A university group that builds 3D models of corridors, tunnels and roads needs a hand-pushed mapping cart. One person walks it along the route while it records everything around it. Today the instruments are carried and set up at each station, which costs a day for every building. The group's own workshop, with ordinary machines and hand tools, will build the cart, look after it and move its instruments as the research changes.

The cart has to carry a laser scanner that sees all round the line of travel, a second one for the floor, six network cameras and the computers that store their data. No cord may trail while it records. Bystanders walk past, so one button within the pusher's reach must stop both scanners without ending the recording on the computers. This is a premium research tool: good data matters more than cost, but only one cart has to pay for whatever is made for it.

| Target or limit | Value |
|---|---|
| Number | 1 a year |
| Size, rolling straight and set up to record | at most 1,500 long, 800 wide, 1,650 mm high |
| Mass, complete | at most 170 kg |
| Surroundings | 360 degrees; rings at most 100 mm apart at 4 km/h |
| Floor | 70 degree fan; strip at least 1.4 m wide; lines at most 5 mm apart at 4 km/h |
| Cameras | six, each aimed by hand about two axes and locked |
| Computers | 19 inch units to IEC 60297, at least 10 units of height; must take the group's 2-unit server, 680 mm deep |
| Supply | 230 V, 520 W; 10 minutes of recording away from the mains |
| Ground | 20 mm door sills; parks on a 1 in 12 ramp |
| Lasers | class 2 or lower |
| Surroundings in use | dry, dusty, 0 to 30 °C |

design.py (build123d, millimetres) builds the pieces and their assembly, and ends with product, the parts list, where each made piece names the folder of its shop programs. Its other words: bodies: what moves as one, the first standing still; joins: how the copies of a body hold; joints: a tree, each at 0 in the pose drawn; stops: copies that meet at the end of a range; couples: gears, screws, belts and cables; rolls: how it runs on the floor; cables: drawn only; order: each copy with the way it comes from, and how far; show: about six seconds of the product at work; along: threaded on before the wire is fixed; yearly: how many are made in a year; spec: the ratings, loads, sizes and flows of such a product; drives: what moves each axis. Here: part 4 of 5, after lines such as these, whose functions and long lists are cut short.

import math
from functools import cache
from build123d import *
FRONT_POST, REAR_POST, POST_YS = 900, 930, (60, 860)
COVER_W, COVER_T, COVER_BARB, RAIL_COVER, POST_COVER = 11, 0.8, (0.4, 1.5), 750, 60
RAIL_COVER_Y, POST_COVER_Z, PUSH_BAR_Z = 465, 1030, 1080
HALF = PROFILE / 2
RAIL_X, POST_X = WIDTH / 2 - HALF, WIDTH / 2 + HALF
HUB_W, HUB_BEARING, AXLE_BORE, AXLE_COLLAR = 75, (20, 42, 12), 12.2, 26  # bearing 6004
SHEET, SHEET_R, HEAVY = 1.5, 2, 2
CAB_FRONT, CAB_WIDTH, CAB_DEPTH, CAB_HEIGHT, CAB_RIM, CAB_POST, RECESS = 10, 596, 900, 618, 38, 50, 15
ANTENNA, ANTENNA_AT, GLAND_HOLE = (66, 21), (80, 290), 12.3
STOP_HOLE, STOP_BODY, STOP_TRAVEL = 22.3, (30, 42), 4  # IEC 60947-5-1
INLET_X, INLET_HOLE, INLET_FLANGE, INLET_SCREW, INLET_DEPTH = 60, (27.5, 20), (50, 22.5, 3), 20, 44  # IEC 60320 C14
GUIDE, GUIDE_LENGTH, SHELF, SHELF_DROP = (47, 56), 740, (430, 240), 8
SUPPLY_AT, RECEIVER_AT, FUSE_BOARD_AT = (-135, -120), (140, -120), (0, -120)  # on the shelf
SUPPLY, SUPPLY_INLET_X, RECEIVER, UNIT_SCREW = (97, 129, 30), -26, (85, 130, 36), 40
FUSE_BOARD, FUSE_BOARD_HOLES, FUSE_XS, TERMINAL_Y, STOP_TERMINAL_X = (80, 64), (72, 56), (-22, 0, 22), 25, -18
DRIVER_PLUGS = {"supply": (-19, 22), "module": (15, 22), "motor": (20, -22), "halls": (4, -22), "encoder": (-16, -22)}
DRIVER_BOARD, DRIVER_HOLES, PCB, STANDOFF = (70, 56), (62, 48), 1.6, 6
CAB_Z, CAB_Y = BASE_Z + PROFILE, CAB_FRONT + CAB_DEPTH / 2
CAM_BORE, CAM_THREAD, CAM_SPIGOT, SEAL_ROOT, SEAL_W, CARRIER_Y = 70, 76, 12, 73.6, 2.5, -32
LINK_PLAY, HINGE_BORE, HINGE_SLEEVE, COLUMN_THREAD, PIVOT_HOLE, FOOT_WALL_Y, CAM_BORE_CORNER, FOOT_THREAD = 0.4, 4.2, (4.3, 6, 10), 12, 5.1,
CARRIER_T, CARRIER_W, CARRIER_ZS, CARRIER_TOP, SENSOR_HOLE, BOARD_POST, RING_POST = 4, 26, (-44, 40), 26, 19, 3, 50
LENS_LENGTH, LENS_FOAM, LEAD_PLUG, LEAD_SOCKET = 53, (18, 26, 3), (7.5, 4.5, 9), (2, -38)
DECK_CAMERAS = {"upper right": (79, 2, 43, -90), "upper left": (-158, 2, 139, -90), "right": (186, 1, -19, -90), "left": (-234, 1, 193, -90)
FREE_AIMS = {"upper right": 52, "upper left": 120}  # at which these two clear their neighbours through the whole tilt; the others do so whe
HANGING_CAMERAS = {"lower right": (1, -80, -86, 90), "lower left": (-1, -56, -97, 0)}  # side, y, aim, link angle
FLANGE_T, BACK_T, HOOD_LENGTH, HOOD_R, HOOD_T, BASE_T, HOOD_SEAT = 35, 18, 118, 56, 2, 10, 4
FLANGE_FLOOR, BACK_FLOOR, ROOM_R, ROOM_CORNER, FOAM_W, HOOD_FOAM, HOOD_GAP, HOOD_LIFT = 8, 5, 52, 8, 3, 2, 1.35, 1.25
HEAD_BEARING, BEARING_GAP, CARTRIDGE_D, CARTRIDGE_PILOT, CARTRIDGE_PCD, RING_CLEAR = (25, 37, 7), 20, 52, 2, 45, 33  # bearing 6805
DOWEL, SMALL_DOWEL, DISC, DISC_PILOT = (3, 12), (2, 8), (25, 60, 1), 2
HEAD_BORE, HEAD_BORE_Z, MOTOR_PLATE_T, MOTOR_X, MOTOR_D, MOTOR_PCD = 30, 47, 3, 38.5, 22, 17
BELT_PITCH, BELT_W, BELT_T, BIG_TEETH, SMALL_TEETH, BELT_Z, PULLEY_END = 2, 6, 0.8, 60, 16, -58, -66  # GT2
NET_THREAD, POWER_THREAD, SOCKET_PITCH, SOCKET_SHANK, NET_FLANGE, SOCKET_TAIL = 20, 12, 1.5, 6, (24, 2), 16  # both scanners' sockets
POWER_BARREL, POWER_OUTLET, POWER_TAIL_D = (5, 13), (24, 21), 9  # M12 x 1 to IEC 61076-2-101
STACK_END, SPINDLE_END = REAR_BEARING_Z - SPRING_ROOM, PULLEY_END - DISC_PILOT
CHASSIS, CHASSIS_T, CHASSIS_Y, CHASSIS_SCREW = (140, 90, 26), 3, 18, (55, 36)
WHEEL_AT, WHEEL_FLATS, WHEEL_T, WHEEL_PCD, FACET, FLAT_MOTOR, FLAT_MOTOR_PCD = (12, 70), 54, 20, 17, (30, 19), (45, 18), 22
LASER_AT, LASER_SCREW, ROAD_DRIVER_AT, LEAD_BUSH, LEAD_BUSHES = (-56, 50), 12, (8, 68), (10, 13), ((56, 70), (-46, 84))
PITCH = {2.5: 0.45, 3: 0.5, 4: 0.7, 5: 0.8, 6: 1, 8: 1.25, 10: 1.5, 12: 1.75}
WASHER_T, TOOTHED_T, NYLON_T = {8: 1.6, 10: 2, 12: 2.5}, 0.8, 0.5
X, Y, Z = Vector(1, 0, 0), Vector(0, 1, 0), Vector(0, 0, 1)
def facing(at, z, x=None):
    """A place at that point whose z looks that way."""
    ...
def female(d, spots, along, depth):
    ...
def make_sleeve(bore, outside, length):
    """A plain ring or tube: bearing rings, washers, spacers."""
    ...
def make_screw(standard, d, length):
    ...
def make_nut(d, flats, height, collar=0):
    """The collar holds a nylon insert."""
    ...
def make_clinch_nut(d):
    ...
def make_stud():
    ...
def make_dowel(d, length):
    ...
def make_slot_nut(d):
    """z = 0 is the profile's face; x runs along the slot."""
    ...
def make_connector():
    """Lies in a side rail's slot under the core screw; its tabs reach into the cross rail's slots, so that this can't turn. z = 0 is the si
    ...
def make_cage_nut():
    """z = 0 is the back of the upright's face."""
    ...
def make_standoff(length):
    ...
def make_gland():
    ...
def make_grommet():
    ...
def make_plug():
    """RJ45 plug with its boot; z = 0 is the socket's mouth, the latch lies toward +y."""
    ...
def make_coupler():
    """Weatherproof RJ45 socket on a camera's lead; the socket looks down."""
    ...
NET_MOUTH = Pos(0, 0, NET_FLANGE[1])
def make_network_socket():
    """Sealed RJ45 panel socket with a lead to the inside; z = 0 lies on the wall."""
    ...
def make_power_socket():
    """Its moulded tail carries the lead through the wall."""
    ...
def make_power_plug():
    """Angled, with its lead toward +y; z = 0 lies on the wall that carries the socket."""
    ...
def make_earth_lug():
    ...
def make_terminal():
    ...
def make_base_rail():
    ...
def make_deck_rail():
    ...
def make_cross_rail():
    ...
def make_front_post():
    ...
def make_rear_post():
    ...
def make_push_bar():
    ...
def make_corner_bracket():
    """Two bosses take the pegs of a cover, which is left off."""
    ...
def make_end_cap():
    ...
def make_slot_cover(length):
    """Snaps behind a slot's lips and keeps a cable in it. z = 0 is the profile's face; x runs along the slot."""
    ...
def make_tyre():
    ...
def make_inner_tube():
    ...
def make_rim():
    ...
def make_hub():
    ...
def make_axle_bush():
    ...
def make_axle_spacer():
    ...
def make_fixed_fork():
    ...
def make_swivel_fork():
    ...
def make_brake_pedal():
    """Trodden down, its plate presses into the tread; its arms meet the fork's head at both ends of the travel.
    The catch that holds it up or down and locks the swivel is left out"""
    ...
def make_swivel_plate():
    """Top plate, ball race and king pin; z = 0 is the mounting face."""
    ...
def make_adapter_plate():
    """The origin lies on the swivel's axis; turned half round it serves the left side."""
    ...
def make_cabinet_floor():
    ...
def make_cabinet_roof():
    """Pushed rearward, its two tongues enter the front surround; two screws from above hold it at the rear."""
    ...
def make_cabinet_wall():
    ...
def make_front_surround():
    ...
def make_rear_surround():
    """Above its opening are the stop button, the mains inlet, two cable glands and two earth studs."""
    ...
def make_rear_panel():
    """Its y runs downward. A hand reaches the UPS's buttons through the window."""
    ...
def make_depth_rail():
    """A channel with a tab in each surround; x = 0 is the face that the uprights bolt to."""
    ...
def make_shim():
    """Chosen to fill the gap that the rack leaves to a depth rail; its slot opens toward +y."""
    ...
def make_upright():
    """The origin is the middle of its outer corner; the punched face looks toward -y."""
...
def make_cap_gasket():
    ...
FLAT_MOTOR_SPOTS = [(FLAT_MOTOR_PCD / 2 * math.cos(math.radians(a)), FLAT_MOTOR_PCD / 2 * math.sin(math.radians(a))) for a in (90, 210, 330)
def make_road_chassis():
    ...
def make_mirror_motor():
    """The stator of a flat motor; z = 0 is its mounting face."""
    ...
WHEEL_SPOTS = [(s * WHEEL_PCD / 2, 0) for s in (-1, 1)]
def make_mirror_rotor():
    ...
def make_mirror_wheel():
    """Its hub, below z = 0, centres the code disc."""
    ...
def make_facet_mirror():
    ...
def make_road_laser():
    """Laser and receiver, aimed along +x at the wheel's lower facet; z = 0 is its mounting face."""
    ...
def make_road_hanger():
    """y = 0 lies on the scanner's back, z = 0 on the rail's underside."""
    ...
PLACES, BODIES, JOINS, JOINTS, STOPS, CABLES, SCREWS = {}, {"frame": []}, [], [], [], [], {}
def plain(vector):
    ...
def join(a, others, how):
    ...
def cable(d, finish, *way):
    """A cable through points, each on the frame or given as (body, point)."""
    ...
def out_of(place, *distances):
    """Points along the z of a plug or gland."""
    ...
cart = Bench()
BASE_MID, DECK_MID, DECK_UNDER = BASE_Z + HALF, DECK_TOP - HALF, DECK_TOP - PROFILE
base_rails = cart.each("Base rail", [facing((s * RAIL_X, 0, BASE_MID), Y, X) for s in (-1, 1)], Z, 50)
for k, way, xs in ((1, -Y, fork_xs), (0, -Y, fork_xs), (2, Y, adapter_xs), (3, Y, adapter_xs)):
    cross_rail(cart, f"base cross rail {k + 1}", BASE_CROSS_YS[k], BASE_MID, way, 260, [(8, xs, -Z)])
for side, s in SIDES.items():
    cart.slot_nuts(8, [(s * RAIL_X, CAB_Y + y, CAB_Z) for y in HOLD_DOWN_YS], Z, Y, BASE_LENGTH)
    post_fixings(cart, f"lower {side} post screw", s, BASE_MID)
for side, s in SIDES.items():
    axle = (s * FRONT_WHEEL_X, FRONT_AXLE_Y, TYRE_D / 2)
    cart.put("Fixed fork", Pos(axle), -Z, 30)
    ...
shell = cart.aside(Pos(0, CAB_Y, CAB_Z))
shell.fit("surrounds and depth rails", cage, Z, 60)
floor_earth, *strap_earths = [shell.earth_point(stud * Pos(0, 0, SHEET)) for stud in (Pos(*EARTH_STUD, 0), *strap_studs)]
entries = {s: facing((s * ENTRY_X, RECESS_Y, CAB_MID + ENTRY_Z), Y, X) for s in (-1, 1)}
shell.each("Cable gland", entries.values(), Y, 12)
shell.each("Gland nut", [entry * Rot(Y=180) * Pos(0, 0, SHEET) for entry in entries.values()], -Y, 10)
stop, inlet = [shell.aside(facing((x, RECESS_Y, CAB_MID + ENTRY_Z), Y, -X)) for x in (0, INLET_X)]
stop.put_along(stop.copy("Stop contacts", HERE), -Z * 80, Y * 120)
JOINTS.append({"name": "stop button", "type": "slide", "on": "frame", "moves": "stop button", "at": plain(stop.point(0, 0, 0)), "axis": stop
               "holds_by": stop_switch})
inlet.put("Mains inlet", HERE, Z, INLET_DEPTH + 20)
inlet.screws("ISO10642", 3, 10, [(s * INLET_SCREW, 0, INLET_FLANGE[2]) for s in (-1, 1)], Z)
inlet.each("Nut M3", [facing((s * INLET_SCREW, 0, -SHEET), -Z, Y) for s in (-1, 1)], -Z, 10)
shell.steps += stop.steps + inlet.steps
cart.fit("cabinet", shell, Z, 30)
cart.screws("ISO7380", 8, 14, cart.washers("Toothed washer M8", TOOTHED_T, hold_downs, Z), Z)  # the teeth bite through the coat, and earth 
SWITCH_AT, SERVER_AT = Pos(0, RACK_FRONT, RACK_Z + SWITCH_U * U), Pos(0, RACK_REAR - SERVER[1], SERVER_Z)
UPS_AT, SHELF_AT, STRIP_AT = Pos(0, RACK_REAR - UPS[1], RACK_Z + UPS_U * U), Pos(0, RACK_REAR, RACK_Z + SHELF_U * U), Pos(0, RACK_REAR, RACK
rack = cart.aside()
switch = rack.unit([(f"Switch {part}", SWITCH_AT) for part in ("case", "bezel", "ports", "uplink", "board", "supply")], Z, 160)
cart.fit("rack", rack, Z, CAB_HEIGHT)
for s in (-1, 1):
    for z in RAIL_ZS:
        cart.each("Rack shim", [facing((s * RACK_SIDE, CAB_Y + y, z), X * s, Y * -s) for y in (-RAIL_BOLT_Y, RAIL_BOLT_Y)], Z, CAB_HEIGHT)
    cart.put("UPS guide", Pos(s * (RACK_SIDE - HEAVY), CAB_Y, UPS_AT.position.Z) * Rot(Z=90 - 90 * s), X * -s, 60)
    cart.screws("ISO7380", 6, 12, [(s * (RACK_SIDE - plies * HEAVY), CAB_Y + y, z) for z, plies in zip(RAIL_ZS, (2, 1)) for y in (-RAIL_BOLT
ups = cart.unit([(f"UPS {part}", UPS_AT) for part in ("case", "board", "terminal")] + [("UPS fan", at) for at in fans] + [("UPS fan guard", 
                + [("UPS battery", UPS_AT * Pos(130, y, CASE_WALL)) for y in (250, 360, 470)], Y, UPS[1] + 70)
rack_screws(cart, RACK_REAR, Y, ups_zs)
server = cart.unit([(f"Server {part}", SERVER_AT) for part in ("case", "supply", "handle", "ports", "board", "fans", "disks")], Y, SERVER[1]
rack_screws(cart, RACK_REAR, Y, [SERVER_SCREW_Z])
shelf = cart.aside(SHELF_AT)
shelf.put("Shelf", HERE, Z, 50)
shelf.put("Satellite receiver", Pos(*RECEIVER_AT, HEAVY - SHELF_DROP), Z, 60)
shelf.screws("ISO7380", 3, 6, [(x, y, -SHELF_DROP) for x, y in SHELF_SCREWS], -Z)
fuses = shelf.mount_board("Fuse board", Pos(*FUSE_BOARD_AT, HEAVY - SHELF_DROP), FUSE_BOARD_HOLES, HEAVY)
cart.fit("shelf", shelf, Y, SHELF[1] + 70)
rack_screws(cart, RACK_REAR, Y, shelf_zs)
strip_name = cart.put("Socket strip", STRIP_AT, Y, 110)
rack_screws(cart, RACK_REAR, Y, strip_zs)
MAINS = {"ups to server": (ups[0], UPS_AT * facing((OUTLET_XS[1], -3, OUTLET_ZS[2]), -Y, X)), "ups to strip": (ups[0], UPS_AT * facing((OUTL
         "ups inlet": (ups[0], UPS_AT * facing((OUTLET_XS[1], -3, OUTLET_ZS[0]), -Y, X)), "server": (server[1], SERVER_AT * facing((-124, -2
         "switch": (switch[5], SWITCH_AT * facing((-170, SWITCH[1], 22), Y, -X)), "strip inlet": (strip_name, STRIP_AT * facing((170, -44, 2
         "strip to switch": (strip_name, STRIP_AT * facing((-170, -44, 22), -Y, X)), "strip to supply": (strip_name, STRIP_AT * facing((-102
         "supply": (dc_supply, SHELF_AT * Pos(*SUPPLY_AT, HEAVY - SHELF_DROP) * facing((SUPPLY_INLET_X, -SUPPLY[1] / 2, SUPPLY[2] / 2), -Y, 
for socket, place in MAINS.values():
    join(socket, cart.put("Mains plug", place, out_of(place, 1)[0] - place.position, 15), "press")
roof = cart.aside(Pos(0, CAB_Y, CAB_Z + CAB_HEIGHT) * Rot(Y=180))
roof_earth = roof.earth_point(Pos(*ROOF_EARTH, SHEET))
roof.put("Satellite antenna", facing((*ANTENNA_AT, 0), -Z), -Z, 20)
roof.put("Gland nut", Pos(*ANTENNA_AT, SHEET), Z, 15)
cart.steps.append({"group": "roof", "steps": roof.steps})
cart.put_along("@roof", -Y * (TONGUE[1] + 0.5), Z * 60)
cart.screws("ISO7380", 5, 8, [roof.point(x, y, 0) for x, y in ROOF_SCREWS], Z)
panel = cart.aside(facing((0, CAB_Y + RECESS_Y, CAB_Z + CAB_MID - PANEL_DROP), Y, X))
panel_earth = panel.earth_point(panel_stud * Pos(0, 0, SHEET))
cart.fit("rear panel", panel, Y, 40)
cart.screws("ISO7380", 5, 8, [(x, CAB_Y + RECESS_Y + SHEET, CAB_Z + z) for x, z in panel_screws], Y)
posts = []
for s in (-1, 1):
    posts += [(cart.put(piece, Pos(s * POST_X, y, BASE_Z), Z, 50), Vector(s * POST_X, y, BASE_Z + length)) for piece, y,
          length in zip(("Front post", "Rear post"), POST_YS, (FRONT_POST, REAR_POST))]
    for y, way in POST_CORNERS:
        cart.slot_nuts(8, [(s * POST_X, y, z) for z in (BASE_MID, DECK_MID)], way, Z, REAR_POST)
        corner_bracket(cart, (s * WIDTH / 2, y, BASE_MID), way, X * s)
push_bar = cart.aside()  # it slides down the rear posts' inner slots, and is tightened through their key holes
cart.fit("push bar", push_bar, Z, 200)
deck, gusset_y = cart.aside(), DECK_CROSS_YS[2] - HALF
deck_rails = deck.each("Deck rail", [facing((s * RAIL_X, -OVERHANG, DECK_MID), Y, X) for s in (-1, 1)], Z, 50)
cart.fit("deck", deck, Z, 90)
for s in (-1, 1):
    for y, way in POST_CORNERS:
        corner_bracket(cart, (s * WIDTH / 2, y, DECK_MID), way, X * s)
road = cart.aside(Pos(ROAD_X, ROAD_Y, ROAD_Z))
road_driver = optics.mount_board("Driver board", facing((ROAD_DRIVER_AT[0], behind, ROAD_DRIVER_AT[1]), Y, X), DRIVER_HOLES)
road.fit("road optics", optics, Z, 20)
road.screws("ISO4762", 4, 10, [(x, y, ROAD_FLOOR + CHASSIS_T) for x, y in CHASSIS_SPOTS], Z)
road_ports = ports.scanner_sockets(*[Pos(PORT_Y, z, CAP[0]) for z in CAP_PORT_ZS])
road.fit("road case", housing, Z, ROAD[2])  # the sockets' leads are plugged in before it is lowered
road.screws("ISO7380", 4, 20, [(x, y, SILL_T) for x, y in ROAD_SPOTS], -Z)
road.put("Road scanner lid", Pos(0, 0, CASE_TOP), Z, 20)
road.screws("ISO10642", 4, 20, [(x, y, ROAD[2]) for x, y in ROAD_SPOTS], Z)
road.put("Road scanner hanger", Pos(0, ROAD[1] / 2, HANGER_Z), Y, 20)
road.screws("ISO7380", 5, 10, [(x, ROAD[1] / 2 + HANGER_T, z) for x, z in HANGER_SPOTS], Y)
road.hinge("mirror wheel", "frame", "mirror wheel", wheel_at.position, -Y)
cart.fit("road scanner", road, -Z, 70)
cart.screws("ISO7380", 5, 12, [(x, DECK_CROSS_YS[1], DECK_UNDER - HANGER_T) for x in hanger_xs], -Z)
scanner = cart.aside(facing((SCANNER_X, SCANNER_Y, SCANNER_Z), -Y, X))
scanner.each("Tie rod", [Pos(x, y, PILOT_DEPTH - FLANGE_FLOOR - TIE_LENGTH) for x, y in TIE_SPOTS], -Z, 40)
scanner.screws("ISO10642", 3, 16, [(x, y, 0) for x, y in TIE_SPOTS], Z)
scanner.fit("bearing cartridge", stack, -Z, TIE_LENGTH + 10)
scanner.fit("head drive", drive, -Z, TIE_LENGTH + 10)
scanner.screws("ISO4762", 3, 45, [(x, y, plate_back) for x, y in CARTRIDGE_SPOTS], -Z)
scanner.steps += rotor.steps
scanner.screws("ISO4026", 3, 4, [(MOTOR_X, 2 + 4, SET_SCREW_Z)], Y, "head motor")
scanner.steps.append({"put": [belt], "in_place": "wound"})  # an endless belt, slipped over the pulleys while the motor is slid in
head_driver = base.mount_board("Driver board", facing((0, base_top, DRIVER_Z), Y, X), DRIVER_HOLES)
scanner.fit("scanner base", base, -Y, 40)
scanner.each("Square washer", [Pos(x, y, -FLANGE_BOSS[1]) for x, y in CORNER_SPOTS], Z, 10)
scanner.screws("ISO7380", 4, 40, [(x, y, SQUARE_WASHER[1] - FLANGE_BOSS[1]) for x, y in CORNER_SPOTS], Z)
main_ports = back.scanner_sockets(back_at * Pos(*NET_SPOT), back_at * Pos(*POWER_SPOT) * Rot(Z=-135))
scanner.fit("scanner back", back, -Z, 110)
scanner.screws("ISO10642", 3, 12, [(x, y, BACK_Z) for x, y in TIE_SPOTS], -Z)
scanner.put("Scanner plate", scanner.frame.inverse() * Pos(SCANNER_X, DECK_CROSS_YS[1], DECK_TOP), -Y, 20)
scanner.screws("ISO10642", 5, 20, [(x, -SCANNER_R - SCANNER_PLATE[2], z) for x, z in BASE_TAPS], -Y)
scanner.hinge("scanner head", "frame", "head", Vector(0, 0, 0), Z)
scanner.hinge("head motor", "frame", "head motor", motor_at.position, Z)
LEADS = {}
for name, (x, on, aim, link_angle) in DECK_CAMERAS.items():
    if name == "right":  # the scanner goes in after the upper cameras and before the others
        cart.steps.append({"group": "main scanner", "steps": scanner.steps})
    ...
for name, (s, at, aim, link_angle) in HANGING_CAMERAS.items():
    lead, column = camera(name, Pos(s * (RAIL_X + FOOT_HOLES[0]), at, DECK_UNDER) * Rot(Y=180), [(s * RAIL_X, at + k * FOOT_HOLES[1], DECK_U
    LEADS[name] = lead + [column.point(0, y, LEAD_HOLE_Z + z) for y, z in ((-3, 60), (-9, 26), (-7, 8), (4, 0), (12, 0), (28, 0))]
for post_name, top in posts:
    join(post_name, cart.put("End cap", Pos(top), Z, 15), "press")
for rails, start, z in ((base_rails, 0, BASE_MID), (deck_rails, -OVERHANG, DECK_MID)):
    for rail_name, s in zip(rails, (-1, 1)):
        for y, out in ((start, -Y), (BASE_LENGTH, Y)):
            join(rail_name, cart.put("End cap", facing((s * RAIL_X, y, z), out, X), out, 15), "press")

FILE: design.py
# ---- Wiring
# Rails:   230 V, 4 A from the UPS (three 12 V 9 Ah blocks, charged from the inlet at the rear): to the server (350 W) and the socket strip, and from there to the switch and the DC supply
#          24 V, 4.5 A from the DC supply to the fuse board: F1 2 A main scanner, F2 2 A road scanner, F3 1 A satellite receiver
#          48 V, 0.13 A a camera from the switch's ports, over the patch cable and the camera's lead; the network board makes 12 V for the LED ring
# Stop:    the latching button at the rear, on J5 of the fuse board, opens the feed of F1 and F2: both motors and lasers stop, while server, switch and receiver run on
# Drives:  head motor (24 V, 0.6 A) and mirror motor (24 V, 0.8 A): each on J2 of its scanner's driver board, whose bridge chops at 1.04 A and bears 3.6 A
#          the server starts, stops and watches them by Ethernet and the serial line from the ranging or laser module to J4
# Sensors: in each scanner the motor's Hall sensors on J6 and the encoder reader on J3; J4 hands its A, B and index on to the module, which gives each range its angle
#          the receiver has its antenna on the roof and an inertial unit for stretches without sky; it sends place, heading and its second pulse to the server's
#          serial port, and the server sets the clocks of scanners and cameras by IEEE 1588. The terminal on the roof is a spare output of that pulse
# Earth:   from the UPS's earth screw to a stud in the cabinet's floor; roof and rear panel each have a strap to a stud in the rear surround
# The rear castors' brakes are set by foot; the fans belong to the UPS and the server.
# A cable of several cores is drawn as one, and ends at its socket on the board without its plug
GREY, BLACK, PATCH_D, LEAD_D, MAINS_D = "#d6d2c4 plastic", "black rubber", 5, 4.5, 6.5
SPLICE = (4.6, 7, 48)
LOW, HIGH = CAB_Z + 5, CAB_Z + 10  # lying on the cabinet's floor, or on another cable


def plug(socket, place, piece="Patch plug", body="frame"):
    """A plug in that socket, and the start of its cable."""
    join(socket, cart.put(piece, place, out_of(place, 1)[0] - place.position, 16, body), "snap")
    return [(body, p) for p in out_of(place, 4, 22, 26)]

def to_switch(column, row, piece="Patch plug"):
    return plug(switch[2], SWITCH_AT * PORTS[2 * column + row], piece)[::-1]


def scanner_plugs(socket, network, power):
    """Gives the starts of a scanner's patch cable and supply cable, and of the two leads inside."""
    cart.put("Power plug", power, out_of(power, 1)[0] - power.position, 16)
    supply = [(power * Pos(0, POWER_OUTLET[0] + y, POWER_OUTLET[1])).position for y in (-14, 0, 3)]
    return plug(socket, network * NET_MOUTH), supply, *[out_of(place, -SOCKET_TAIL, -SOCKET_TAIL - 3) for place in (network, power)]


# camera: its coupler's mouth and lean, the lead's way there, the switch port, and the patch cable's way to it
PATCHES = {
    "lower left": ((-236, -14, 874), 4, [(-278, -6, 1131), (-242, -14, 1110), (-226, -22, 1050), (-227, -18, 975)], (5, 1),
                   [(-250, -14, 785), (-260, -15, 690), (-250, -15, 605), (-228, -10, 535), (-190, 0, 508), (-135, 10, 550), (-92, 15, 640), (-80, 10, 735),
                   (-40, 5, 800), (15, 2, 828)]),
    "left": ((-186, -18, 869), -19, [(-226, -62, 1105), (-214, -36, 1030), (-216, -20, 965)], (2, 0),
             [(-168, -12, 800), (-155, 10, 735), (-165, 70, 620), (-184, 150, 485), (-186, 225, 400), (-140, 268, LOW + 3), (-60, 235, LOW + 3), (-40, 160, 420),
             (-10, 70, 620), (8, 22, 770)]),
    "upper left": ((-105, -12, 885), -5, [(-142, 88, 1105), (-116, 14, 1035), (-112, -11, 980)], (6, 0),
                   [(-92, -10, 810), (-80, -10, 740), (-75, 0, 650), (-40, 5, 610), (5, 10, 650), (45, 10, 725), (68, 14, 790)]),
    "upper right": ((97, -12, 894), 1, [(84, 80, 1100), (95, 8, 1035), (98, -11, 985)], (8, 1),
                    [(108, -14, 820), (130, -5, 740), (140, 40, 600), (118, 100, 455), (80, 150, HIGH + 6), (30, 195, HIGH + 4), (36, 175, 440), (55, 100, 585),
                    (78, 40, 720), (97, 12, 800)]),
    "right": ((226, -16, 850), -14, [(184, -66, 1100), (178, -36, 1030), (195, -18, 945)], (7, 0),
              [(252, -14, 785), (280, -15, 720), (284, -15, 650), (258, -10, 580), (205, 20, 510), (172, 70, 430), (150, 170, LOW + 4), (112, 200, 365), (95, 130, 460),
              (70, 90, 570), (80, 45, 700), (85, 20, 785)]),
    "lower right": ((262, -16, 872), -8, [(282, -28, 1131), (250, -30, 1112), (240, -24, 1050), (248, -17, 970)], (2, 1),
                    [(278, -20, 800), (296, -22, 740), (295, -22, 655), (255, -17, 568), (212, 30, 505), (170, 120, 400), (80, 160, LOW + 2), (-65, 190, LOW),
                    (-165, 190, LOW), (-170, 235, 360), (-85, 195, 390), (0, 165, 440), (28, 120, 540), (20, 50, 680), (10, 10, 795)]),
}
for name, (mouth, lean, lead_way, port, patch_way) in PATCHES.items():
    place = Pos(mouth) * Rot(Y=lean)
    hanging = f"{name} coupler"
    coupler = cart.put("Lead coupler", place, -Y, 30, hanging)
    # A coupler has a slack ball joint where it hangs on its lead
    JOINTS.append({"name": hanging, "type": "ball", "on": "frame", "moves": hanging, "at": plain(out_of(place, 62)[0]), "axis": [0, 0, 1], "slack": True})
    cable(LEAD_D, BLACK, *LEADS[name], *lead_way, *[(hanging, p) for p in out_of(place, 66, 60, 32)])
    boot = "Blue patch plug" if name == "upper right" else "Patch plug"
    cable(PATCH_D, GREY, *plug(coupler, place * facing((0, 0, 0), -Z, X), boot, hanging), *patch_way, *to_switch(*port, boot))
cable(PATCH_D, GREY, *to_switch(0, 0)[::-1], (-28, 18, 775), (-35, 25, 710), (-35, 40, 640), (-90, 90, 530), (-135, 150, 420), (-185, 205, 358), (-215, 260, LOW),
      (-170, 292, HIGH), (-112, 255, 365),
      (-92, 195, 430), (-48, 125, 530), (-30, 108, 595), *plug(server[3], SERVER_AT * LANS[0])[::-1])
cable(PATCH_D, GREY, *to_switch(4, 0)[::-1], (35, 18, 775), (20, 50, 670), (-40, 110, 550), (-135, 170, 470), (-186, 225, 415), (-172, 280, 365), (-90, 262, HIGH + 4), (-58, 195, 425),
      (-15, 125, 530), (10, 108, 595), *plug(server[3], SERVER_AT * LANS[2])[::-1])

# scanners' network cables
road_patch, road_supply, road_data, road_feed = scanner_plugs(*road_ports)
main_patch, main_supply, main_data, main_feed = scanner_plugs(*main_ports)
cable(PATCH_D, GREY, *road_patch, (114, -136, 1090), (138, -105, 1055), (145, -70, 1005),
      (132, -48, 920), (105, -38, 850), (65, -15, 745),
      (50, 30, 605), (60, 90, 500), (92, 150, 405), (98, 215, HIGH + 4), (72, 235, 400), (62, 140, 560), (42, 70, 670), (4, 24, 770), *to_switch(1, 0))
cable(3, GREY, *road_data, *[road.point(*p) for p in ((40, 35, 30), (-35, 36, 30), (-60, 38, 50), (-60, 38, 72), (-52, 32, 82), (-48, 21, 84), (-49, 12, 84), (-55, 2, 78), (-57, -1, 68))])
cable(PATCH_D, GREY, *main_patch, (6, -42, 1246), (6, -26, 1215), (12, -15, 1175), (45, -15, 1142),
      (150, -15, 1138), (245, -8, 1128), (278, -4, 1075), (280, -2, 900), (268, -2, 835),
      (222, 8, 800), (205, 50, 765), (202, 115, 690), (200, 135, 560), (184, 225, 400), (150, 262, 372), (150, 195, 455), (125, 150, 520), (70, 110, 570), (35, 60, 670),
      (2, 12, 790), *to_switch(1, 1))


def to_fuse_board(s, x):
    """Along a deck rail's lower slot, down the back slot of the rear post, and in through a gland."""
    slot_z, slot_y = DECK_UNDER + 7, POST_YS[1] + HALF - 7
    return [(s * RAIL_X, 20, DECK_UNDER - 8), (s * RAIL_X, 70, slot_z), (s * RAIL_X, 130, slot_z), (s * RAIL_X, 810, slot_z), (s * RAIL_X, 860, slot_z - 2),
            (s * (RAIL_X + 2), 888, DECK_UNDER - 6), (s * 302, 900, DECK_UNDER - 20), (s * POST_X, slot_y + 14, 1105), (s * POST_X, slot_y + 1, 1065),
            (s * POST_X, slot_y, 1030), (s * POST_X, slot_y + 3, 995), (s * (POST_X - 2), 898, 958), (s * 298, 928, 928), (s * 260, 948, 906), (s * 226, 942, 900),
            *out_of(shell.frame * entries[s], 25, 0, -11), (s * 196, 866, 888), (s * 140, 866, 825), (s * 70, 850, 765), (s * 28, 808, 738),
            fuses.point(x, TERMINAL_Y + 20, 7), fuses.point(x, TERMINAL_Y + 4, 4)]


def from_plug(driver, name):
    return [driver.point(*DRIVER_PLUGS[name], z) for z in (6, 10)]


def inner_lead(bench, driver, name, way, end=()):
    cable(2.5, BLACK, *from_plug(driver, name), *[bench.point(*p) for p in way], *end)


cable(LEAD_D, "#a8352a plastic", *main_supply, (-110, -73, 1220), (-150, -40, 1208), (-200, -36, 1204), (-232, -34, 1186), (-245, -28, 1150), (-262, -8, 1142),
      *to_fuse_board(-1, FUSE_XS[0]))
cable(LEAD_D, BLACK, *road_supply, (85, -150, 1169), (96, -149, 1173), (108, -147, 1166), (120, -143, 1152), (155, -105, 1141), (230, -30, 1140),
      (266, -10, 1140), *to_fuse_board(1, FUSE_XS[1]))
for s, deck_rail, (rear_post, _) in zip((-1, 1), deck_rails, posts[1::2]):  # cover strips keep both supply cables in their slots
    join(deck_rail, cart.put("Rail slot cover", facing((s * RAIL_X, RAIL_COVER_Y, DECK_UNDER), -Z, Y), -Z, 10), "snap")
    join(rear_post, cart.put("Post slot cover", facing((s * POST_X, POST_YS[1] + HALF, POST_COVER_Z), Y, Z), Y, 10), "snap")
for k, finish in ((-1, "red plastic"), (0, BLACK), (1, "white plastic")):  # the head motor's three phases
    way = ((26, -22, -88), (35, -11, -81), (42, 10, -73), (42, 18, -56), (38, 18, -36), (MOTOR_X, MOTOR_D / 2 - 0.3, -24))
    cable(1.4, finish, *[p + X * 2.5 * k for p in from_plug(head_driver, "motor")], *[scanner.point(x + 2 * k, y, z) for x, y, z in way])
inner_lead(scanner, head_driver, "halls", ((11, -20, -86), (24, -8, -80), (33, 12, -74), (34, 23, -58), (34, 24, -34), (37, 19, -22), (MOTOR_X, MOTOR_D / 2, -18)))
inner_lead(scanner, head_driver, "encoder", ((-22, -21, -89), (-31, -11, -86), (-35, -2, -76), (-35, 0, PULLEY_END + 1)))
# The leads from the main scanner's back and from the road scanner's cap lie in a loop, so that they can be plugged in while the housing is open
inner_lead(scanner, head_driver, "supply", ((-24, -23, -132), (-31, -19, -122), (-33, -14, -107), (-36, -2, -99), (-39, 9, -106), (-41, 5, -119), (-40, -7, -130)),
           main_feed[::-1])
inner_lead(scanner, head_driver, "module", ((20, -23, -133), (30, -20, -125), (35, -16, -110), (38, -6, -99), (40, 8, -100), (41, 15, -112), (36, 13, -122), (26, 12, -124)))
cable(3, GREY, *main_data, *[scanner.point(*p) for p in ((38, -7, -134), (34, -3, -127), (26, 0, -124))])
stator_x = WHEEL_AT[0] + FLAT_MOTOR[0] / 2
inner_lead(road, road_driver, "motor", ((36, 43, 86), (52, 33, 76), (57, 20, 72), (50, 10, 72), (stator_x, 15, 72)))
inner_lead(road, road_driver, "halls", ((18, 44, 83), (38, 40, 69), (52, 30, 67), (56, 20, 67), (50, 10, 68), (stator_x, 15, 68)))
inner_lead(road, road_driver, "encoder", ((-16, 44, 90), (-34, 41, 88), (-43, 31, 86), (-44, 20, 85), (-41, 11, 81), (-34, 8, 75), (-26, 8, 73)))
inner_lead(road, road_driver, "module", ((17, 42, 40), (-20, 41, 36), (-42, 40, 50), (-47, 38, 72), (-46, 30, 80), (-45, 20, 81), (-46, 12, 78), (-48, 8, 68)))
inner_lead(road, road_driver, "supply", ((-6, 42.5, 53), (10, 43, 62), (28, 43, 57), (39, 43, 42), (54, 42, 33), (68, 40, 41), (64, 38, 53), (60, 36, 62), (67, 35, 68)),
           road_feed[::-1])

# mains, 24 V and earth
ends = {name: out_of(place, 25, 34, 38) for name, (_, place) in MAINS.items()}
cable(MAINS_D, BLACK, *ends["ups to server"], (165, 240, 500), (100, 235, 560), (-40, 215, 582), (-110, 150, 580), (-124, 100, 612), (-124, 102, 658), *ends["server"][::-1])
cable(MAINS_D, BLACK, *ends["ups to strip"], (48, 245, 412), (88, 222, 420), (135, 190, 490), (196, 118, 590), (206, 118, 680), (206, 200, 722), (204, 480, 735),
      (180, 620, 812), (170, 730, 832), *ends["strip inlet"][::-1])
cable(MAINS_D, BLACK, *ends["ups inlet"], (178, 245, 412), (165, 232, 370), (135, 270, LOW + 1), (90, 330, LOW + 1), (110, 500, LOW + 1), (190, 650, LOW + 1),
      (255, 680, 358), (277, 690, 420), (280, 693, 500), (280, 697, 720), (277, 700, 800), (255, 715, 872), (180, 735, 895), (85, 775, 900), *out_of(inlet.frame, -INLET_DEPTH - 20, -INLET_DEPTH, 10 - INLET_DEPTH))
cable(MAINS_D, BLACK, *ends["strip to switch"], (-170, 600, 815), *ends["switch"][::-1])
terminals = shelf.aside(Pos(SUPPLY_AT[0], SUPPLY_AT[1] + 7 - SUPPLY[1] / 2, 17 + HEAVY - SHELF_DROP))
cable(MAINS_D, BLACK, *ends["strip to supply"], (-108, 690, 822), (-130, 600, 795), (-152, 570, 757), (-160, 598, 732), *ends["supply"][::-1])
for finish, x, pin in (("red plastic", 30, -2.5), (BLACK, 20, 2.5)):
    cable(2.5, finish, terminals.point(x, 0, 0), terminals.point(x + 4, -4, 18), (-60, 660, 748), (-12 + pin, 670, 732), fuses.point(pin, -TERMINAL_Y - 4, 4))
sockets_at = shelf.aside(Pos(RECEIVER_AT[0], RECEIVER_AT[1] - RECEIVER[1] / 2 - 12, 18 + HEAVY - SHELF_DROP))
cable(3, BLACK, fuses.point(FUSE_XS[2], TERMINAL_Y + 4, 4), (32, 782, 734), (62, 778, 736), (76, 720, 736), (80, 645, 736), (98, 630, 734), sockets_at.point(-26, -10, 0),
      sockets_at.point(-26, 0, 0))
cable(LEAD_D, BLACK, *out_of(stop.frame, -STOP_BODY[1], -STOP_BODY[1] - 10), (-5, 780, 880), (-15, 690, 800), (-20, 660, 755), (-19, 668, 730),
      *[fuses.point(STOP_TERMINAL_X, -TERMINAL_Y - y, 4) for y in (14, 4)])
cable(3, BLACK, *[roof.point(*ANTENNA_AT, z) for z in (4, 12, 24)], (-50, 760, 880), (40, 775, 800), (100, 825, 760), (128, 846, 738),
      *[sockets_at.point(0, RECEIVER[1] + y, 0) for y in (44, 26)])  # antenna lead
cable(4, GREY, sockets_at.point(0, 0, 0), sockets_at.point(0, -20, 0), (110, 570, 726), (-100, 500, 708), (-228, 400, 705), (-232, 200, 700), (-218, 140, 672),
      (-195, 128, 632), (-186, 148, 623.5), SERVER_AT.position + Vector(-186, -7, 19.5))
terminal_at, sleeve_at = Pos(132, 72, CAB_Z + CAB_HEIGHT), facing((56, 72, CAB_Z + CAB_HEIGHT + SPLICE[1] / 2), X)
join("Cabinet roof-1", [cart.put("Timing terminal", terminal_at, Z, 15), cart.put("Splice sleeve", sleeve_at, Z, 15)], "rests")
cable(4.5, "white plastic", *out_of(sleeve_at, 70.5, SPLICE[2], 0, -5), (22, 50, 964), (0, 8, 964), (-35, -28, 925), (-70, -32, 860), (-80, -22, 770),
      (-70, 10, 670), (-25, 70, 560), (-10, 150, 445), (-15, 255, HIGH + 4),
      (40, 400, LOW + 8), (170, 470, LOW + 10), (186, 560, 375), (230, 600, 385), (270, 600, 395), (280, 600, 450), (268, 590, 620), (236, 585, 698), (190, 595, 728),
      sockets_at.point(26, -20, 0), sockets_at.point(26, 0, 0))
EARTH = "#3f8f5f plastic"
cable(3.5, EARTH, *floor_earth, (-184, 140, LOW), (-192, 180, 352), (-215, 205, 352), (-200, 245, 368), (-186, 285, 405), UPS_AT.position + UPS_EARTH - Y * 3)
cable(3.5, EARTH, *strap_earths[0], (-90, 884, 892), (-55, 870, 885), (-35, 850, 915), (-40, 825, 948), *roof_earth[::-1])
cable(3.5, EARTH, *strap_earths[1], (95, 886, 880), (75, 882, 815), (45, 880, 830), (12, 884, 862), *panel_earth[::-1])


def copies(piece, shape):
    return [place * shape for place in PLACES[piece]]


if __name__ == "__main__":
    assembly = Compound(children=[
        *copies("Base rail", make_base_rail()),  # Base rail
        *copies("Deck rail", make_deck_rail()),  # Deck rail
        *copies("Cross rail", make_cross_rail()),  # Cross rail
        *copies("Front post", make_front_post()),  # Front post
        *copies("Rear post", make_rear_post()),  # Rear post
        *copies("Push bar", make_push_bar()),  # Push bar
        *copies("Corner bracket", make_corner_bracket()),  # Corner bracket
        *copies("Rail connector", make_connector()),  # Rail connector
        *copies("End cap", make_end_cap()),  # End cap
        *copies("Rail slot cover", make_slot_cover(RAIL_COVER)),  # Rail slot cover
        *copies("Post slot cover", make_slot_cover(POST_COVER)),  # Post slot cover
        *copies("Slot nut M8", make_slot_nut(8)),  # Slot nut M8
        *copies("Slot nut M5", make_slot_nut(5)),  # Slot nut M5
        *copies("Fixed fork", make_fixed_fork()),  # Fixed fork
        *copies("Swivel plate", make_swivel_plate()),  # Swivel plate
        *copies("Swivel fork", make_swivel_fork()),  # Swivel fork
        *copies("Brake pedal", make_brake_pedal()),  # Brake pedal
        *copies("Adapter plate", make_adapter_plate()),  # Adapter plate
        *copies("Wheel hub", make_hub()),  # Wheel hub
        *copies("Wheel rim", make_rim()),  # Wheel rim
        *copies("Tyre", make_tyre()),  # Tyre
        *copies("Inner tube", make_inner_tube()),  # Inner tube
        *copies("Hub bearing outer ring", make_sleeve(27.6, *HUB_BEARING[1:])),  # Hub bearing outer ring
        *copies("Hub bearing inner ring", make_sleeve(HUB_BEARING[0], 27, HUB_BEARING[2])),  # Hub bearing inner ring
        *copies("Axle bush", make_axle_bush()),  # Axle bush
        *copies("Axle spacer", make_axle_spacer()),  # Axle spacer
        *copies("Cabinet floor", make_cabinet_floor()),  # Cabinet floor
        *copies("Cabinet roof", make_cabinet_roof()),  # Cabinet roof
        *copies("Cabinet wall", make_cabinet_wall()),  # Cabinet wall
        *copies("Front surround", make_front_surround()),  # Front surround
        *copies("Rear surround", make_rear_surround()),  # Rear surround
        *copies("Rear panel", make_rear_panel()),  # Rear panel
        *copies("Depth rail", make_depth_rail()),  # Depth rail
        *copies("Upright", make_upright()),  # Upright
        *copies("Rack shim", make_shim()),  # Rack shim
        *copies("UPS guide", make_ups_guide()),  # UPS guide
        *copies("Shelf", make_shelf()),  # Shelf
        *copies("Cage nut", make_cage_nut()),  # Cage nut
        *copies("Server slide", make_slide()),  # Server slide
        *copies("Switch case", make_switch_case()),  # Switch case
        *copies("Switch bezel", make_switch_bezel()),  # Switch bezel
        *copies("Switch ports", make_switch_ports()),  # Switch ports
        *copies("Switch uplink", make_switch_uplink()),  # Switch uplink
        *copies("Switch board", make_switch_board()),  # Switch board
        *copies("Switch supply", make_switch_supply()),  # Switch supply
        *copies("Server case", make_server_case()),  # Server case
        *copies("Server supply", make_server_supply()),  # Server supply
        *copies("Server handle", make_server_handle()),  # Server handle
        *copies("Server ports", make_server_ports()),  # Server ports
        *copies("Server board", make_server_board()),  # Server board
        *copies("Server fans", make_server_fans()),  # Server fans
        *copies("Server disks", make_server_disks()),  # Server disks
        *copies("UPS case", make_ups_case()),  # UPS case
        *copies("UPS board", make_ups_board()),  # UPS board
        *copies("UPS terminal", make_ups_terminal()),  # UPS terminal
        *copies("UPS fan", make_ups_fan()),  # UPS fan
        *copies("UPS fan guard", make_fan_guard()),  # UPS fan guard
        *copies("UPS battery", make_ups_battery()),  # UPS battery
        *copies("Socket strip", make_socket_strip()),  # Socket strip
        *copies("DC supply", make_dc_supply()),  # DC supply
        *copies("Satellite receiver", make_receiver()),  # Satellite receiver
        *copies("Satellite antenna", make_antenna()),  # Satellite antenna
        *copies("Mains inlet", make_mains_inlet()),  # Mains inlet
        *copies("Stop button bezel", make_stop_bezel()),  # Stop button bezel
        *copies("Stop button", make_stop_button()),  # Stop button
        *copies("Stop contacts", make_stop_contacts()),  # Stop contacts
        *copies("Fuse board", make_fuse_board()),  # Fuse board
        *copies("Driver board", make_driver_board()),  # Driver board
        *copies("Road scanner case", make_road_case()),  # Road scanner case
        *copies("Road scanner floor", make_road_floor()),  # Road scanner floor
        *copies("Road scanner lid", make_road_lid()),  # Road scanner lid
        *copies("Connector cap", make_connector_cap()),  # Connector cap
        *copies("Cap gasket", make_cap_gasket()),  # Cap gasket
        *copies("Case O-ring", make_case_seal()),  # Case O-ring
        *copies("Network socket", make_network_socket()),  # Network socket
        *copies("Power socket", make_power_socket()),  # Power socket
        *copies("Power plug", make_power_plug()),  # Power plug
        *copies("Road scanner chassis", make_road_chassis()),  # Road scanner chassis
        *copies("Road scanner hanger", make_road_hanger()),  # Road scanner hanger
        *copies("Mirror wheel", make_mirror_wheel()),  # Mirror wheel
        *copies("Facet mirror", make_facet_mirror()),  # Facet mirror
        *copies("Road scanner pane", make_road_pane()),  # Road scanner pane
        *copies("Mirror motor stator", make_mirror_motor()),  # Mirror motor stator
        *copies("Mirror motor rotor", make_mirror_rotor()),  # Mirror motor rotor
        *copies("Road laser module", make_road_laser()),  # Road laser module
        *copies("Scanner flange", make_scanner_flange()),  # Scanner flange
        *copies("Scanner back", make_scanner_back()),  # Scanner back
        *copies("Scanner base", make_scanner_base()),  # Scanner base
        *copies("Scanner hood", make_scanner_hood()),  # Scanner hood
        *copies("Hood foam", make_hood_foam()),  # Hood foam
        *copies("Side foam", make_foam_strip(HOOD_LENGTH - 2 * HOOD_FOAM)),  # Side foam
        *copies("End foam", make_foam_strip(2 * HOOD_R)),  # End foam
        *copies("Lamp cover", make_lamp_cover()),  # Lamp cover
        *copies("Scanner plate", make_scanner_plate()),  # Scanner plate
        *copies("Square washer", make_square_washer()),  # Square washer
        *copies("Tie rod", make_tie_rod()),  # Tie rod
        *copies("Scanner head", make_scanner_head()),  # Scanner head
        *copies("Mirror post", make_mirror_post()),  # Mirror post
        *copies("Spindle", make_spindle()),  # Spindle
        *copies("Bearing cartridge", make_cartridge()),  # Bearing cartridge
        *copies("Inner spacer", make_inner_spacer()),  # Inner spacer
        *copies("Wave spring", make_wave_spring()),  # Wave spring
        *copies("Motor plate", make_motor_plate()),  # Motor plate
        *copies("Head pane", make_head_pane()),  # Head pane
        *copies("Head mirror", make_head_mirror()),  # Head mirror
        *copies("Head bearing outer ring", make_sleeve(29.3, *HEAD_BEARING[1:])),  # Head bearing outer ring
        *copies("Head bearing inner ring", make_sleeve(HEAD_BEARING[0], 28.8, HEAD_BEARING[2])),  # Head bearing inner ring
        *copies("Head motor", make_head_motor()),  # Head motor
        *copies("Head motor shaft", make_head_motor_shaft()),  # Head motor shaft
        *copies("Head pulley", make_head_pulley()),  # Head pulley
        *copies("Motor pulley", make_motor_pulley()),  # Motor pulley
        *copies("Timing belt", make_belt()),  # Timing belt
        *copies("Encoder disc", make_sleeve(HEAD_BEARING[0], 60, 1)),  # Encoder disc
        *copies("Encoder reader", make_encoder_reader()),  # Encoder reader
        *copies("Ranging module", make_ranger()),  # Ranging module
        *copies("Camera body", make_camera_body()),  # Camera body
        *copies("Camera hood", make_camera_hood()),  # Camera hood
        *copies("Camera dome", make_camera_dome()),  # Camera dome
        *copies("Camera carrier", make_carrier()),  # Camera carrier
        *copies("LED ring", make_led_ring()),  # LED ring
        *copies("Shade link", make_shade_link()),  # Shade link
        *copies("Tilt foot", make_tilt_foot()),  # Tilt foot
        *copies("Pan yoke", make_pan_yoke()),  # Pan yoke
        *copies("Camera bracket", make_camera_bracket()),  # Camera bracket
        *copies("Foot plate", make_foot_plate()),  # Foot plate
        *copies("Camera glass", make_camera_glass()),  # Camera glass
        *copies("Camera O-ring", make_o_ring()),  # Camera O-ring
        *copies("Hinge sleeve", make_sleeve(*HINGE_SLEEVE)),  # Hinge sleeve
        *copies("Lens foam", make_sleeve(*LENS_FOAM)),  # Lens foam
        *copies("Sealing washer M3", make_sleeve(3.2, 7, NYLON_T)),  # Sealing washer M3
        *copies("Sensor board", make_sensor_board()),  # Sensor board
        *copies("Lens", make_lens()),  # Lens
        *copies("Network board", make_network_board()),  # Network board
        *copies("Lead coupler", make_coupler()),  # Lead coupler

        *copies("Lead plug", make_lead_plug()),  # Lead plug
        *copies("Patch plug", make_plug()),  # Patch plug
        *copies("Blue patch plug", make_plug()),  # Blue patch plug
        *copies("Mains plug", make_mains_plug()),  # Mains plug
        *copies("Timing terminal", make_terminal()),  # Timing terminal
        *copies("Splice sleeve", make_sleeve(*SPLICE)),  # Splice sleeve
        *copies("Cable gland", make_gland()),  # Cable gland
        *copies("Grommet", make_grommet()),  # Grommet
        *copies("Lead bush", make_sleeve(LEAD_BUSH[0], LEAD_BUSH[1] + 0.2, CHASSIS_T + 2)),  # Lead bush
        *copies("Earth lug", make_earth_lug()),  # Earth lug
        *copies("Toothed washer M8", make_sleeve(8.4, 15, TOOTHED_T)),  # Toothed washer M8
        *copies("Toothed washer M5", make_sleeve(5.3, 10, TOOTHED_T)),  # Toothed washer M5
        *copies("Standoff M3x6", make_standoff(STANDOFF)),  # Standoff M3x6
        *copies("Standoff M3x50", make_standoff(RING_POST)),  # Standoff M3x50
        *copies("Stud M5", make_stud()),  # Stud M5
        *copies("Dowel 3x12", make_dowel(*DOWEL)),  # Dowel 3x12
        *copies("Dowel 2x8", make_dowel(*SMALL_DOWEL)),  # Dowel 2x8
        *copies("Clinch nut M5", make_clinch_nut(5)),  # Clinch nut M5
        *copies("Clinch nut M6", make_clinch_nut(6)),  # Clinch nut M6
        *copies("Nut M3", make_nut(3, 5.5, 2.4)),  # Nut M3
        *copies("Nut M5", make_nut(5, 8, 4.7)),  # Nut M5
        *copies("Lock nut M10", make_nut(10, 16, 8.4, 3)),  # Lock nut M10
        *copies("Lock nut M12", make_nut(12, 18, 10.8, 3.6)),  # Lock nut M12
        *copies("Gland nut", make_nut(12, 18, 6)),  # Gland nut
        *copies("Washer M10", make_sleeve(10.5, 20, WASHER_T[10])),  # Washer M10
        *copies("Washer M12", make_sleeve(13, 24, WASHER_T[12])),  # Washer M12
        *copies("Washer M8", make_sleeve(8.4, 16, WASHER_T[8])),  # Washer M8
        *copies("Countersunk screw M3x10", make_screw("ISO10642", 3, 10)),  # Countersunk screw M3x10
        *copies("Countersunk screw M3x12", make_screw("ISO10642", 3, 12)),  # Countersunk screw M3x12
        *copies("Countersunk screw M3x16", make_screw("ISO10642", 3, 16)),  # Countersunk screw M3x16
        *copies("Countersunk screw M4x16", make_screw("ISO10642", 4, 16)),  # Countersunk screw M4x16
        *copies("Countersunk screw M4x20", make_screw("ISO10642", 4, 20)),  # Countersunk screw M4x20
        *copies("Countersunk screw M5x20", make_screw("ISO10642", 5, 20)),  # Countersunk screw M5x20
        *copies("Countersunk screw M10x30", make_screw("ISO10642", 10, 30)),  # Countersunk screw M10x30
        *copies("Hexagon bolt M12x120", make_screw("ISO4017", 12, 120)),  # Hexagon bolt M12x120
        *copies("Set screw M3x4", make_screw("ISO4026", 3, 4)),  # Set screw M3x4
        *copies("Set screw M3x5", make_screw("ISO4026", 3, 5)),  # Set screw M3x5
        *copies("Cap screw M2.5x6", make_screw("ISO4762", 2.5, 6)),  # Cap screw M2.5x6
        *copies("Cap screw M3x8", make_screw("ISO4762", 3, 8)),  # Cap screw M3x8
        *copies("Cap screw M3x12", make_screw("ISO4762", 3, 12)),  # Cap screw M3x12
        *copies("Cap screw M3x25", make_screw("ISO4762", 3, 25)),  # Cap screw M3x25
        *copies("Cap screw M3x45", make_screw("ISO4762", 3, 45)),  # Cap screw M3x45
        *copies("Cap screw M4x10", make_screw("ISO4762", 4, 10)),  # Cap screw M4x10
        *copies("Cap screw M4x60", make_screw("ISO4762", 4, 60)),  # Cap screw M4x60
        *copies("Button screw M3x6", make_screw("ISO7380", 3, 6)),  # Button screw M3x6
        *copies("Button screw M3x14", make_screw("ISO7380", 3, 14)),  # Button screw M3x14
        *copies("Button screw M4x10", make_screw("ISO7380", 4, 10)),  # Button screw M4x10
        *copies("Button screw M4x12", make_screw("ISO7380", 4, 12)),  # Button screw M4x12
        *copies("Button screw M4x20", make_screw("ISO7380", 4, 20)),  # Button screw M4x20
        *copies("Button screw M4x40", make_screw("ISO7380", 4, 40)),  # Button screw M4x40
        *copies("Button screw M5x8", make_screw("ISO7380", 5, 8)),  # Button screw M5x8
        *copies("Button screw M5x10", make_screw("ISO7380", 5, 10)),  # Button screw M5x10
        *copies("Button screw M5x12", make_screw("ISO7380", 5, 12)),  # Button screw M5x12
        *copies("Button screw M5x16", make_screw("ISO7380", 5, 16)),  # Button screw M5x16
        *copies("Button screw M6x12", make_screw("ISO7380", 6, 12)),  # Button screw M6x12
        *copies("Button screw M8x14", make_screw("ISO7380", 8, 14)),  # Button screw M8x14
        *copies("Button screw M8x16", make_screw("ISO7380", 8, 16)),  # Button screw M8x16
        *copies("Button screw M8x20", make_screw("ISO7380", 8, 20)),  # Button screw M8x20
        *copies("Button screw M8x25", make_screw("ISO7380", 8, 25)),  # Button screw M8x25
    ])


def made(folder, material, finish, **more):
    return {"folder": folder, "material": material, "finish": finish, **more}


def bought(name, finish, material, grams, **more):
    return {"bought": name, "finish": finish, "material": material, "grams": grams, **more}


def camera_thread(outside, s):
    return {"male": outside, "d": CAM_THREAD, "pitch": 1, "from": [0, 0, s * (BODY_END + (SEAL_W if outside else 4))], "to": [0, 0, s * (SPIGOT_END - 0.8)]}


def male(d, pitch, start, end):
    return {"male": True, "d": d, "pitch": pitch, "from": [0, 0, start], "to": [0, 0, end]}


def standoff_threads(length, stud):
    return female(3, [(0, 0, length)], -Z, 5) + [male(3, PITCH[3], 0, -stud)]


EXTRUDED, MACHINED, FOLDED, TURNING_STEEL = "aluminium 6063-T6", "aluminium 6061-T6", "aluminium 5052-H32", "free-cutting steel 11SMnPb30"
COLD_ROLLED, GALVANISED, MILD_STEEL, STAINLESS_SHEET, STAINLESS_BAR = "steel DC01", "galvanised steel DX51D", "mild steel S235", "stainless steel 304", "stainless steel 303"
SILVER, ZINC, LIGHT_GREY, BLUE, MATT_BLACK, GREEN = "aluminium", "zinc steel", "#cdd1d0 paint", "#2f7dc4 paint", "#1b1b1d paint", "green plastic"
SWIVEL, WHEEL = "swivel castor fork with ball race and total-lock brake for a 260 mm wheel, 100 kg", "pneumatic wheel 3.00-4, 260 x 85"
SWITCH_UNIT, SERVER_UNIT, UPS_UNIT = "24-port network switch with power over Ethernet, 1U, 230 V 100 W", "rack server 2U, 230 V 350 W", "rack UPS 2U, 230 V 1000 VA, 36 V 9 Ah, with fuse"
HEAD_MOTOR_UNIT, FLAT_MOTOR_UNIT = "brushless motor 22 x 32, 24 V 8 W, 12 mNm, with Hall sensors", "flat brushless motor 45 x 18, 24 V 12 W, 25 mNm, with Hall sensors"
STOP_UNIT = "mushroom stop button 22 mm with latch, turn to release"
SENSOR_UNIT, UNIT_THREADS = "1/3 inch camera module 3.3 V with 3.3 to 12 mm lens", female(3, [(0, y, 0) for y in (-UNIT_SCREW, UNIT_SCREW)], Z, 6)


def scanning(turns):
    return {"scanner head": 360 * turns, "mirror wheel": 720 * turns}


def aiming(pan, tilt):
    """The upper cameras tilt away from their neighbours."""
    return {f"{name} {joint}": value for name in (*DECK_CAMERAS, *HANGING_CAMERAS) for joint, value in (("pan", pan), ("tilt", -tilt if name in FREE_AIMS else tilt))}


product = {
    "name": "Sensor fusion mapping cart",
    "yearly": 1,
    "pieces": {
        "Base rail": made("base_rail", EXTRUDED, SILVER),
        "Deck rail": made("deck_rail", EXTRUDED, SILVER),
        "Cross rail": made("cross_rail", EXTRUDED, SILVER),
        "Front post": made("front_post", EXTRUDED, SILVER),
        "Rear post": made("rear_post", EXTRUDED, SILVER),
        "Push bar": made("push_bar", EXTRUDED, SILVER),
        "Corner bracket": bought("die-cast corner bracket 40 x 40 for slot 8", SILVER, "aluminium A380", 45),
        "Rail connector": bought("anti-twist connector plate for slot 8", ZINC, "steel", 10),
        "End cap": bought("end cap 40 x 40 for slot 8 profile", "black plastic", "PA6", 6),
        "Rail slot cover": bought("snap-in cover strip for slot 8, 750 long", "#b9bbb8 plastic", "PP", 12),
        "Post slot cover": bought("snap-in cover strip for slot 8, 60 long", "#b9bbb8 plastic", "PP", 1),
        "Slot nut M8": bought("T-slot nut M8 for slot 8", ZINC, "steel", 11, threads=female(8, [(0, 0, -2.3)], -Z, 8)),
        "Slot nut M5": bought("T-slot nut M5 for slot 8", ZINC, "steel", 6, threads=female(5, [(0, 0, -2.3)], -Z, 8)),
        "Fixed fork": bought("fixed castor fork for a 260 mm wheel, 100 kg", ZINC, "steel", 2100),
        "Swivel plate": bought(SWIVEL, ZINC, "steel", 750),
        "Swivel fork": bought(SWIVEL, ZINC, "steel", 1250),
        "Brake pedal": bought(SWIVEL, ZINC, "steel", 340),
        "Adapter plate": made("adapter_plate", MILD_STEEL, ZINC),
        "Wheel hub": bought(WHEEL, "blackened steel", "steel", 280),
        "Wheel rim": bought(WHEEL, "#aab2c2 paint", "steel", 500),
        "Tyre": bought(WHEEL, BLACK, "rubber", 750),
        "Inner tube": bought(WHEEL, BLACK, "rubber", 170),
        "Hub bearing outer ring": {"bought": "BEARING 6004"},
        "Hub bearing inner ring": {"bought": "BEARING 6004"},
        "Axle bush": made("axle_bush", TURNING_STEEL, ZINC),
        "Axle spacer": made("axle_spacer", TURNING_STEEL, ZINC),
        "Cabinet floor": made("cabinet_floor", COLD_ROLLED, LIGHT_GREY),
        "Cabinet roof": made("cabinet_roof", COLD_ROLLED, LIGHT_GREY),
        "Cabinet wall": made("cabinet_wall", COLD_ROLLED, LIGHT_GREY),
        "Front surround": made("front_surround", COLD_ROLLED, LIGHT_GREY),
        "Rear surround": made("rear_surround", COLD_ROLLED, LIGHT_GREY),
        "Rear panel": made("rear_panel", COLD_ROLLED, LIGHT_GREY),
        "Depth rail": made("depth_rail", COLD_ROLLED, LIGHT_GREY),
        "Upright": made("upright", GALVANISED, ZINC),
        "Rack shim": bought("slotted steel shim 30 x 20 x 1.5 for M6", ZINC, "steel", 5.5),
        "UPS guide": made("ups_guide", GALVANISED, ZINC),
        "Shelf": made("shelf", GALVANISED, ZINC),
        "Cage nut": bought("cage nut M6 for 9.5 mm square holes", ZINC, "steel", 4, threads=female(6, [(0, 0, 1.8)], -Z, 6.8)),
        "Server slide": bought("rack slide for a 2U server, outer member", ZINC, "steel", 720),
        "Switch case": bought(SWITCH_UNIT, "#26262a paint", "steel", 3100),
        "Switch bezel": bought(SWITCH_UNIT, "#24506e plastic", "ABS", 60),
        "Switch ports": bought(SWITCH_UNIT, "#3a3a34 plastic", "ABS", 140),
        "Switch uplink": bought(SWITCH_UNIT, ZINC, "steel", 40),
        "Switch board": bought(SWITCH_UNIT, GREEN, "FR4", 560),
        "Switch supply": bought(SWITCH_UNIT, ZINC, "steel", 1200),
        "Server case": bought(SERVER_UNIT, ZINC, "steel", 10500),
        "Server supply": bought(SERVER_UNIT, ZINC, "steel", 1200),
        "Server handle": bought(SERVER_UNIT, "#7fb335 plastic", "ABS", 10),
        "Server ports": bought(SERVER_UNIT, "#8f9aa8 paint", "steel", 150),
        "Server board": bought(SERVER_UNIT, GREEN, "FR4", 3200),
        "Server fans": bought(SERVER_UNIT, "black plastic", "ABS", 900),
        "Server disks": bought(SERVER_UNIT, SILVER, "aluminium A380", 4200),
        "UPS case": bought(UPS_UNIT, "#1e1e20 paint", "steel", 4800),
        "UPS board": bought(UPS_UNIT, GREEN, "FR4", 2400),
        "UPS terminal": bought(UPS_UNIT, "#5fae7a plastic", "ABS", 4),
        "UPS fan": bought(UPS_UNIT, "black plastic", "ABS", 80),
        "UPS fan guard": bought(UPS_UNIT, "chrome", "steel", 15),
        "UPS battery": bought(UPS_UNIT, "#38383c plastic", "ABS", 2500),
        "Socket strip": bought("19 inch socket strip 230 V 10 A with fuse", "black plastic", "ABS", 700),
        "DC supply": bought("enclosed power supply 230 V to 24 V 4.5 A, with fused IEC inlet", SILVER, "aluminium 5052-H32", 340, threads=UNIT_THREADS),
        "Satellite receiver": bought("satellite positioning receiver with inertial unit, 24 V 3 W", "#4a4e55 paint", "aluminium 6063-T6", 400, threads=UNIT_THREADS),
        "Satellite antenna": bought("screw-mount satellite antenna 66 x 21, 5 V 0.1 W, with lead", "black plastic", "ABS", 95, threads=[male(12, 1.5, 0, -12)]),
        "Mains inlet": bought("IEC 60320 C14 flanged inlet 230 V 10 A, with insulating boot", "black plastic", "PA6", 22),
        "Stop button bezel": bought(STOP_UNIT, "#e6c319 plastic", "PA6", 9, threads=[male(22, 1, -SHEET, -14)]),
        "Stop button": bought(STOP_UNIT, "#c0281e plastic", "PA6", 12),
        "Stop contacts": bought("stop switch contact block, normally closed, 24 V 6 A", "black plastic", "PA6", 26, threads=[male(22, 1, -SHEET, -16) | {"male": False}]),
        "Fuse board": made("fuse_board", "FR4", GREEN),
        "Driver board": made("driver_board", "FR4", GREEN),
        "Road scanner case": made("road_case", MACHINED, BLUE),
        "Road scanner floor": made("road_floor", MACHINED, BLUE),
        "Road scanner lid": made("road_lid", MACHINED, BLUE),
        "Connector cap": made("connector_cap", MACHINED, BLUE),
        "Cap gasket": made("cap_gasket", "rubber", BLACK),  # EPDM
        "Case O-ring": bought("EPDM O-ring 158 x 1.5", BLACK, "rubber", 1),
        "Network socket": bought("sealed RJ45 panel socket M20, with lead", "black plastic", "PA6", 8, threads=[male(NET_THREAD, SOCKET_PITCH, 0, -SOCKET_SHANK)]),
        "Power socket": bought("M12 panel connector 24 V 4 A, with lead", "chrome", "brass C360", 14, threads=[male(POWER_THREAD, SOCKET_PITCH, 0, -SOCKET_SHANK), male(POWER_THREAD, 1, 3, POWER_BARREL[1])]),
        "Power plug": bought("angled M12 cable connector 24 V 4 A", "black plastic", "PA6", 12, threads=[male(POWER_THREAD, 1, *POWER_BARREL) | {"male": False}]),
        "Road scanner chassis": made("road_chassis", FOLDED, SILVER),
        "Road scanner hanger": made("road_hanger", FOLDED, SILVER),
        "Mirror wheel": made("mirror_wheel", MACHINED, SILVER),
        "Facet mirror": bought("front-surface mirror 30 x 19 x 1", "chrome", "glass", 1.4),
        "Road scanner pane": bought("coated window glass 94 x 30 x 2", "clear", "glass", 14),
        "Mirror motor stator": bought(FLAT_MOTOR_UNIT, ZINC, "steel", 50, threads=female(3, [(x, y, 0) for x, y in FLAT_MOTOR_SPOTS], Z, 7)),
        "Mirror motor rotor": bought(FLAT_MOTOR_UNIT, "blackened steel", "steel", 35, threads=female(3, [(x, y, FLAT_MOTOR[1]) for x, y in WHEEL_SPOTS], -Z, 5)),
        "Road laser module": bought("phase-shift laser ranging module 24 V 8 W, 650 nm, class 2, 0.7 to 3 m, Ethernet", "black paint", "aluminium 6061-T6", 130, threads=female(3, [(0, s * LASER_SCREW, 0) for s in (-1, 1)], Z, 7)),
        "Scanner flange": made("scanner_flange", MACHINED, MATT_BLACK),
        "Scanner back": made("scanner_back", MACHINED, MATT_BLACK),
        "Scanner base": made("scanner_base", MACHINED, MATT_BLACK),
        "Scanner hood": made("scanner_hood", FOLDED, BLUE),
        "Hood foam": bought("self-adhesive EPDM foam tape 3 x 2", BLACK, "foam", 0.3),
        "Side foam": bought("self-adhesive EPDM foam strip 3 x 2 x 114", BLACK, "foam", 0.1),
        "End foam": bought("self-adhesive EPDM foam strip 3 x 2 x 112", BLACK, "foam", 0.1),
        "Lamp cover": made("lamp_cover", "PA12", BLUE),
        "Scanner plate": made("scanner_plate", MACHINED, SILVER),
        "Square washer": made("square_washer", STAINLESS_SHEET, "stainless steel"),
        "Tie rod": made("tie_rod", MACHINED, SILVER),
        "Scanner head": made("scanner_head", MACHINED, MATT_BLACK),
        "Mirror post": made("mirror_post", MACHINED, SILVER),
        "Spindle": made("spindle", STAINLESS_BAR, "stainless steel"),
        "Bearing cartridge": made("cartridge", MACHINED, SILVER),
        "Inner spacer": made("inner_spacer", MACHINED, SILVER),
        "Wave spring": bought("wave spring washer 32 x 36.6 x 0.4, 3.4 high, 40 N at 2", "blackened steel", "spring steel", 0.8, flexible=True),
        "Motor plate": made("motor_plate", FOLDED, SILVER),
        "Head pane": bought("infrared filter glass 30 x 14 x 1.5", "#14141c glass", "glass", 1.4),
        "Head mirror": bought("elliptical front-surface mirror 19 x 14 x 1", "chrome", "glass", 0.5),
        "Head bearing outer ring": {"bought": "BEARING 6805"},
        "Head bearing inner ring": {"bought": "BEARING 6805"},
        "Head motor": bought(HEAD_MOTOR_UNIT, "black paint", "steel", 62, threads=female(2.5, [(0, y, 0) for _, y in MOTOR_SPOTS], Z, 5)),
        "Head motor shaft": bought(HEAD_MOTOR_UNIT, "steel", "steel", 5),
        "Head pulley": bought("timing pulley GT2, 60 teeth, bore 25", SILVER, "aluminium 6061-T6", 28, threads=female(3, [(0, 18, SET_SCREW_Z)], -Y, 5.5)),
        "Motor pulley": bought("timing pulley GT2, 16 teeth, bore 4", SILVER, "aluminium 6061-T6", 4, threads=female(3, [(0, 6.5, SET_SCREW_Z)], -Y, 4.5)),
        "Timing belt": bought("timing belt GT2 158 x 6", BLACK, "rubber", 1.2),
        "Encoder disc": bought("reflective code disc 60 mm, 1440 lines", "chrome", "glass", 6),
        "Encoder reader": bought("reflective encoder reader 5 V with index", "black plastic", "ABS", 6, threads=female(3, [(x, y, STACK_END - MOTOR_PLATE_T) for x, y in READER_SPOTS], -Z, 7)),
        "Ranging module": bought("pulsed laser ranging module 24 V 10 W, 905 nm, class 1, Ethernet", "black paint", "aluminium 6061-T6", 260, threads=female(4, [(x, y, 0) for x, y in RANGER_SPOTS], Z, 8)),
        "Camera body": made("camera_body", MACHINED, SILVER, threads=[camera_thread(True, s) for s in (-1, 1)]),
